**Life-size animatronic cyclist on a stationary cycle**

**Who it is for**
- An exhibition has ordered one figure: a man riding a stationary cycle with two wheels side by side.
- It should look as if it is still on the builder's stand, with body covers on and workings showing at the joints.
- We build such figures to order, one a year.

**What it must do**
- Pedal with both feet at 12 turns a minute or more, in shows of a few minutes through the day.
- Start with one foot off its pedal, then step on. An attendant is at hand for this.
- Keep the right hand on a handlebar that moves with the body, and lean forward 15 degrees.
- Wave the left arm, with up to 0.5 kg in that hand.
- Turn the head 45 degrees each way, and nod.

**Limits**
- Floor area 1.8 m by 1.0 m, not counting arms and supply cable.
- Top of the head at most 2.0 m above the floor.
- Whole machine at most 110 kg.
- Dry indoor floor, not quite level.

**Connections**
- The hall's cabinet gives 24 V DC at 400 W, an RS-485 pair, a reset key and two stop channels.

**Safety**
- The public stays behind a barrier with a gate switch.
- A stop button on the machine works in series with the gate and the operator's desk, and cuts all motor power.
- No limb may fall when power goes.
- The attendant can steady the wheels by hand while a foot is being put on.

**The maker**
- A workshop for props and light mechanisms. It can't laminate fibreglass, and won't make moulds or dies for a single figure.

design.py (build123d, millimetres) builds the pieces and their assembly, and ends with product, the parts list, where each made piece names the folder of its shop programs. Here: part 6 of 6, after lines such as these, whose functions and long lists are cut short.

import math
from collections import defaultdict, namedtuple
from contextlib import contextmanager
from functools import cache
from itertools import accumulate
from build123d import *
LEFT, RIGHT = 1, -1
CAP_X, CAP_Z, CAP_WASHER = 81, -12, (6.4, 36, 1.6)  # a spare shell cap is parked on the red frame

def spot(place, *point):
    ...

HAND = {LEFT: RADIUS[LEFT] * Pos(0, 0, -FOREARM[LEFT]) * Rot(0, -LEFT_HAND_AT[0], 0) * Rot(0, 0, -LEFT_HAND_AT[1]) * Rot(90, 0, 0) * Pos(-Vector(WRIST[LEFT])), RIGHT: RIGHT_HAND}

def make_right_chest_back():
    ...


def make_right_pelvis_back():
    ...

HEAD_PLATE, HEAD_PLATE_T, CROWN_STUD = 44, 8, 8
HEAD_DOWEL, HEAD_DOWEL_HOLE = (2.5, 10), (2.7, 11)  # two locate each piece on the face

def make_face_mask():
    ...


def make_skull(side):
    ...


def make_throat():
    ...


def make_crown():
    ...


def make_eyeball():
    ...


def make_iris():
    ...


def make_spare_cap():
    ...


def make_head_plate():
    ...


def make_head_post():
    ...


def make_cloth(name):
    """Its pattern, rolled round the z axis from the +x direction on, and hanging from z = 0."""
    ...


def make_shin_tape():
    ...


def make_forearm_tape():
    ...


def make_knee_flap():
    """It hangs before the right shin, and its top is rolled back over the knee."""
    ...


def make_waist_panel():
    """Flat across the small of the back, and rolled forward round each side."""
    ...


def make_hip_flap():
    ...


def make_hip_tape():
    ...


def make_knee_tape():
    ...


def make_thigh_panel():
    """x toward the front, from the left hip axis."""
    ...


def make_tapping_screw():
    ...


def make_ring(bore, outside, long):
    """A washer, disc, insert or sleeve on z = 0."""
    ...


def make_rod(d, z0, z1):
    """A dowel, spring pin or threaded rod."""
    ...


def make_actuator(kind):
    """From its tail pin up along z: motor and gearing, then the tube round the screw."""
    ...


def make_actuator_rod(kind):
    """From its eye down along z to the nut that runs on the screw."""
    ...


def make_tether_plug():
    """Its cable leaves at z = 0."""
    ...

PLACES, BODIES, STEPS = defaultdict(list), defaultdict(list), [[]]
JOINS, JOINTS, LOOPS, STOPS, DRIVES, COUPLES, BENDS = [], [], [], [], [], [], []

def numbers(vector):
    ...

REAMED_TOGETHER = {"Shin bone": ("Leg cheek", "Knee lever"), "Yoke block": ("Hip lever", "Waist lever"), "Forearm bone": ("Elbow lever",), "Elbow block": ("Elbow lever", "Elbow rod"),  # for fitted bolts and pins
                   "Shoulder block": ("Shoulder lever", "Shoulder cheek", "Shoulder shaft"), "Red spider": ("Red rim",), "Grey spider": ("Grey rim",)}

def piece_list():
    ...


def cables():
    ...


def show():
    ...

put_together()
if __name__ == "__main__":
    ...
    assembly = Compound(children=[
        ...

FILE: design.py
        *[at * make_right_chest_back() for at in PLACES["Right chest back"]],  # Right chest back
        *[at * make_right_pelvis_back() for at in PLACES["Right pelvis back"]],  # Right pelvis back
        *[at * make_head_post() for at in PLACES["Head post"]],  # Head post
        *[at * make_head_plate() for at in PLACES["Head plate"]],  # Head plate
        *[at * make_actuator("Nod") for at in PLACES["Nod actuator"]],  # Nod actuator
        *[at * make_actuator_rod("Nod") for at in PLACES["Nod actuator rod"]],  # Nod actuator rod
        *[at * make_rod(CROWN_STUD, -35, 0) for at in PLACES["Crown stud"]],  # Crown stud
        *[at * make_face_mask() for at in PLACES["Face"]],  # Face
        *[at * make_rod(HEAD_DOWEL[0], 0, HEAD_DOWEL[1]) for at in PLACES["Head dowel"]],  # Head dowel
        *[at * make_skull(LEFT) for at in PLACES["Left skull"]],  # Left skull
        *[at * make_skull(RIGHT) for at in PLACES["Right skull"]],  # Right skull
        *[at * make_throat() for at in PLACES["Throat"]],  # Throat
        *[at * make_eyeball() for at in PLACES["Eyeball"]],  # Eyeball
        *[at * make_iris() for at in PLACES["Iris"]],  # Iris
        *[at * make_crown() for at in PLACES["Crown"]],  # Crown
        *[at * make_tapping_screw() for at in PLACES["Face screw"]],  # Face screw
        *[at * make_shin_tape() for at in PLACES["Shin tape"]],  # Shin tape
        *[at * make_forearm_tape() for at in PLACES["Forearm tape"]],  # Forearm tape
        *[at * make_cloth("Knee cover") for at in PLACES["Knee cover"]],  # Knee cover
        *[at * make_thigh_panel() for at in PLACES["Thigh panel"]],  # Thigh panel
        *[at * make_cloth("Black elbow pad") for at in PLACES["Black elbow pad"]],  # Black elbow pad
        *[at * make_cloth("Blue elbow pad") for at in PLACES["Blue elbow pad"]],  # Blue elbow pad
        *[at * make_knee_flap() for at in PLACES["Knee flap"]],  # Knee flap
        *[at * make_knee_tape() for at in PLACES["Knee tape"]],  # Knee tape
        *[at * make_hip_flap() for at in PLACES["Hip flap"]],  # Hip flap
        *[at * make_hip_tape() for at in PLACES["Hip tape"]],  # Hip tape
        *[at * make_waist_panel() for at in PLACES["Waist panel"]],  # Waist panel
        *[at * make_spare_cap() for at in PLACES["Spare cap"]],  # Spare cap
        *[at * make_ring(*CAP_WASHER) for at in PLACES["Cap washer"]],  # Cap washer
        *[at * make_tether_plug() for at in PLACES["Tether plug"]],  # Tether plug
    ])
    product = {
        "name": "Animatronic cyclist robot",
        "yearly": 1,
        "pieces": piece_list(),
        "bodies": dict(BODIES),
        "joins": JOINS,
        "joints": JOINTS,
        "stops": STOPS,
        "loops": LOOPS,
        "couples": COUPLES,
        "drives": DRIVES,
        "tools": [{"on": "Left hand-1", "at": numbers(spot(HAND[LEFT], 0, 0, 20)), "payload_kg": 0.5}],
        "bends": BENDS,
        "tolerances": {"together": [[plate_name, carrier] for carrier, plates in REAMED_TOGETHER.items() for plate_name in plates]},
        # Rails: 24 V, fused at 20 A, comes from a supply and sequencer in a cabinet of their own, by the tether, to the terminal row. The tether has 2 x 2.5 mm2 and four pairs:
        # RS-485, the reset key, and two stop channels. Each channel runs in series through the stop button on the post (4 x 0.5 mm2), the stop button on the operator's desk and the barrier's gate switch.
        # The safety relay takes its 24 V before the contactor, through the 2 A fuse (0.5 mm2), feeds the coil, and is reset through the mirror contact. A stop drops both, which cuts the 24 V to every drive.
        # From the contactor, each through its 15 A fuse: the crank driver (2 x 1.5 mm2), which takes the crank motor (10 A peak, 2 x 1.5 mm2 and encoder) and the index sensor; and the feed.
        # The feed (2 x 2.5 mm2 and a pair) runs from the feed terminals up the seat tube to the left terminal block, and a link goes on to the right one: 24 V, 0 V, RS-485 A and B.
        # From the feed terminals, RS-485 also goes to the crank driver. From the terminal blocks (2 x 1.5 mm2 and RS-485): four driver boards, each fused at 12 A, with its own 5 V, 0.5 A rail and three bridges.
        # Each bridge holds its current under 4.8 A; the controller reads it, and stops a drive that stalls. The bus is terminated in the cabinet and, by its jumper, on the right chest board only.
        # Each motor cable carries two motor cores (0.5 or 0.75 mm2), 5 V, 0 V and the position signal; the limit switches lie in the motor cores. Those of hips and knees also carry the brake's pair (0.25 mm2).
        # Left pelvis board: left hip and knee and, on its third bridge, the four leg brakes (24 V, 1 A in all). Right pelvis board: waist, right hip and knee. Left chest board: left shoulder, its roll, left elbow. Right chest board: neck turn, nod, right elbow.
        # The crank drives each leg whose foot is pinned to its pedal: the brakes are lifted, and the bridges of that hip and knee coast. Their motors move a leg only off its pedal.
        # The crank is enabled only while the brakes' current flows; they close when the 24 V is cut. The worms lock themselves, and the other ball screws have their wrap springs. There is no mains in the robot.
        # The sequencer moves the right elbow with the waist, so that the steering stays between its stops. The wheels and the belt's two runs are open, so the robot runs behind a barrier.
        "cables": cables(),
        "order": STEPS[0],
        "show": show(),
        "spec": {"grams": 84000, "volts": 24, "watts": 400},
    }
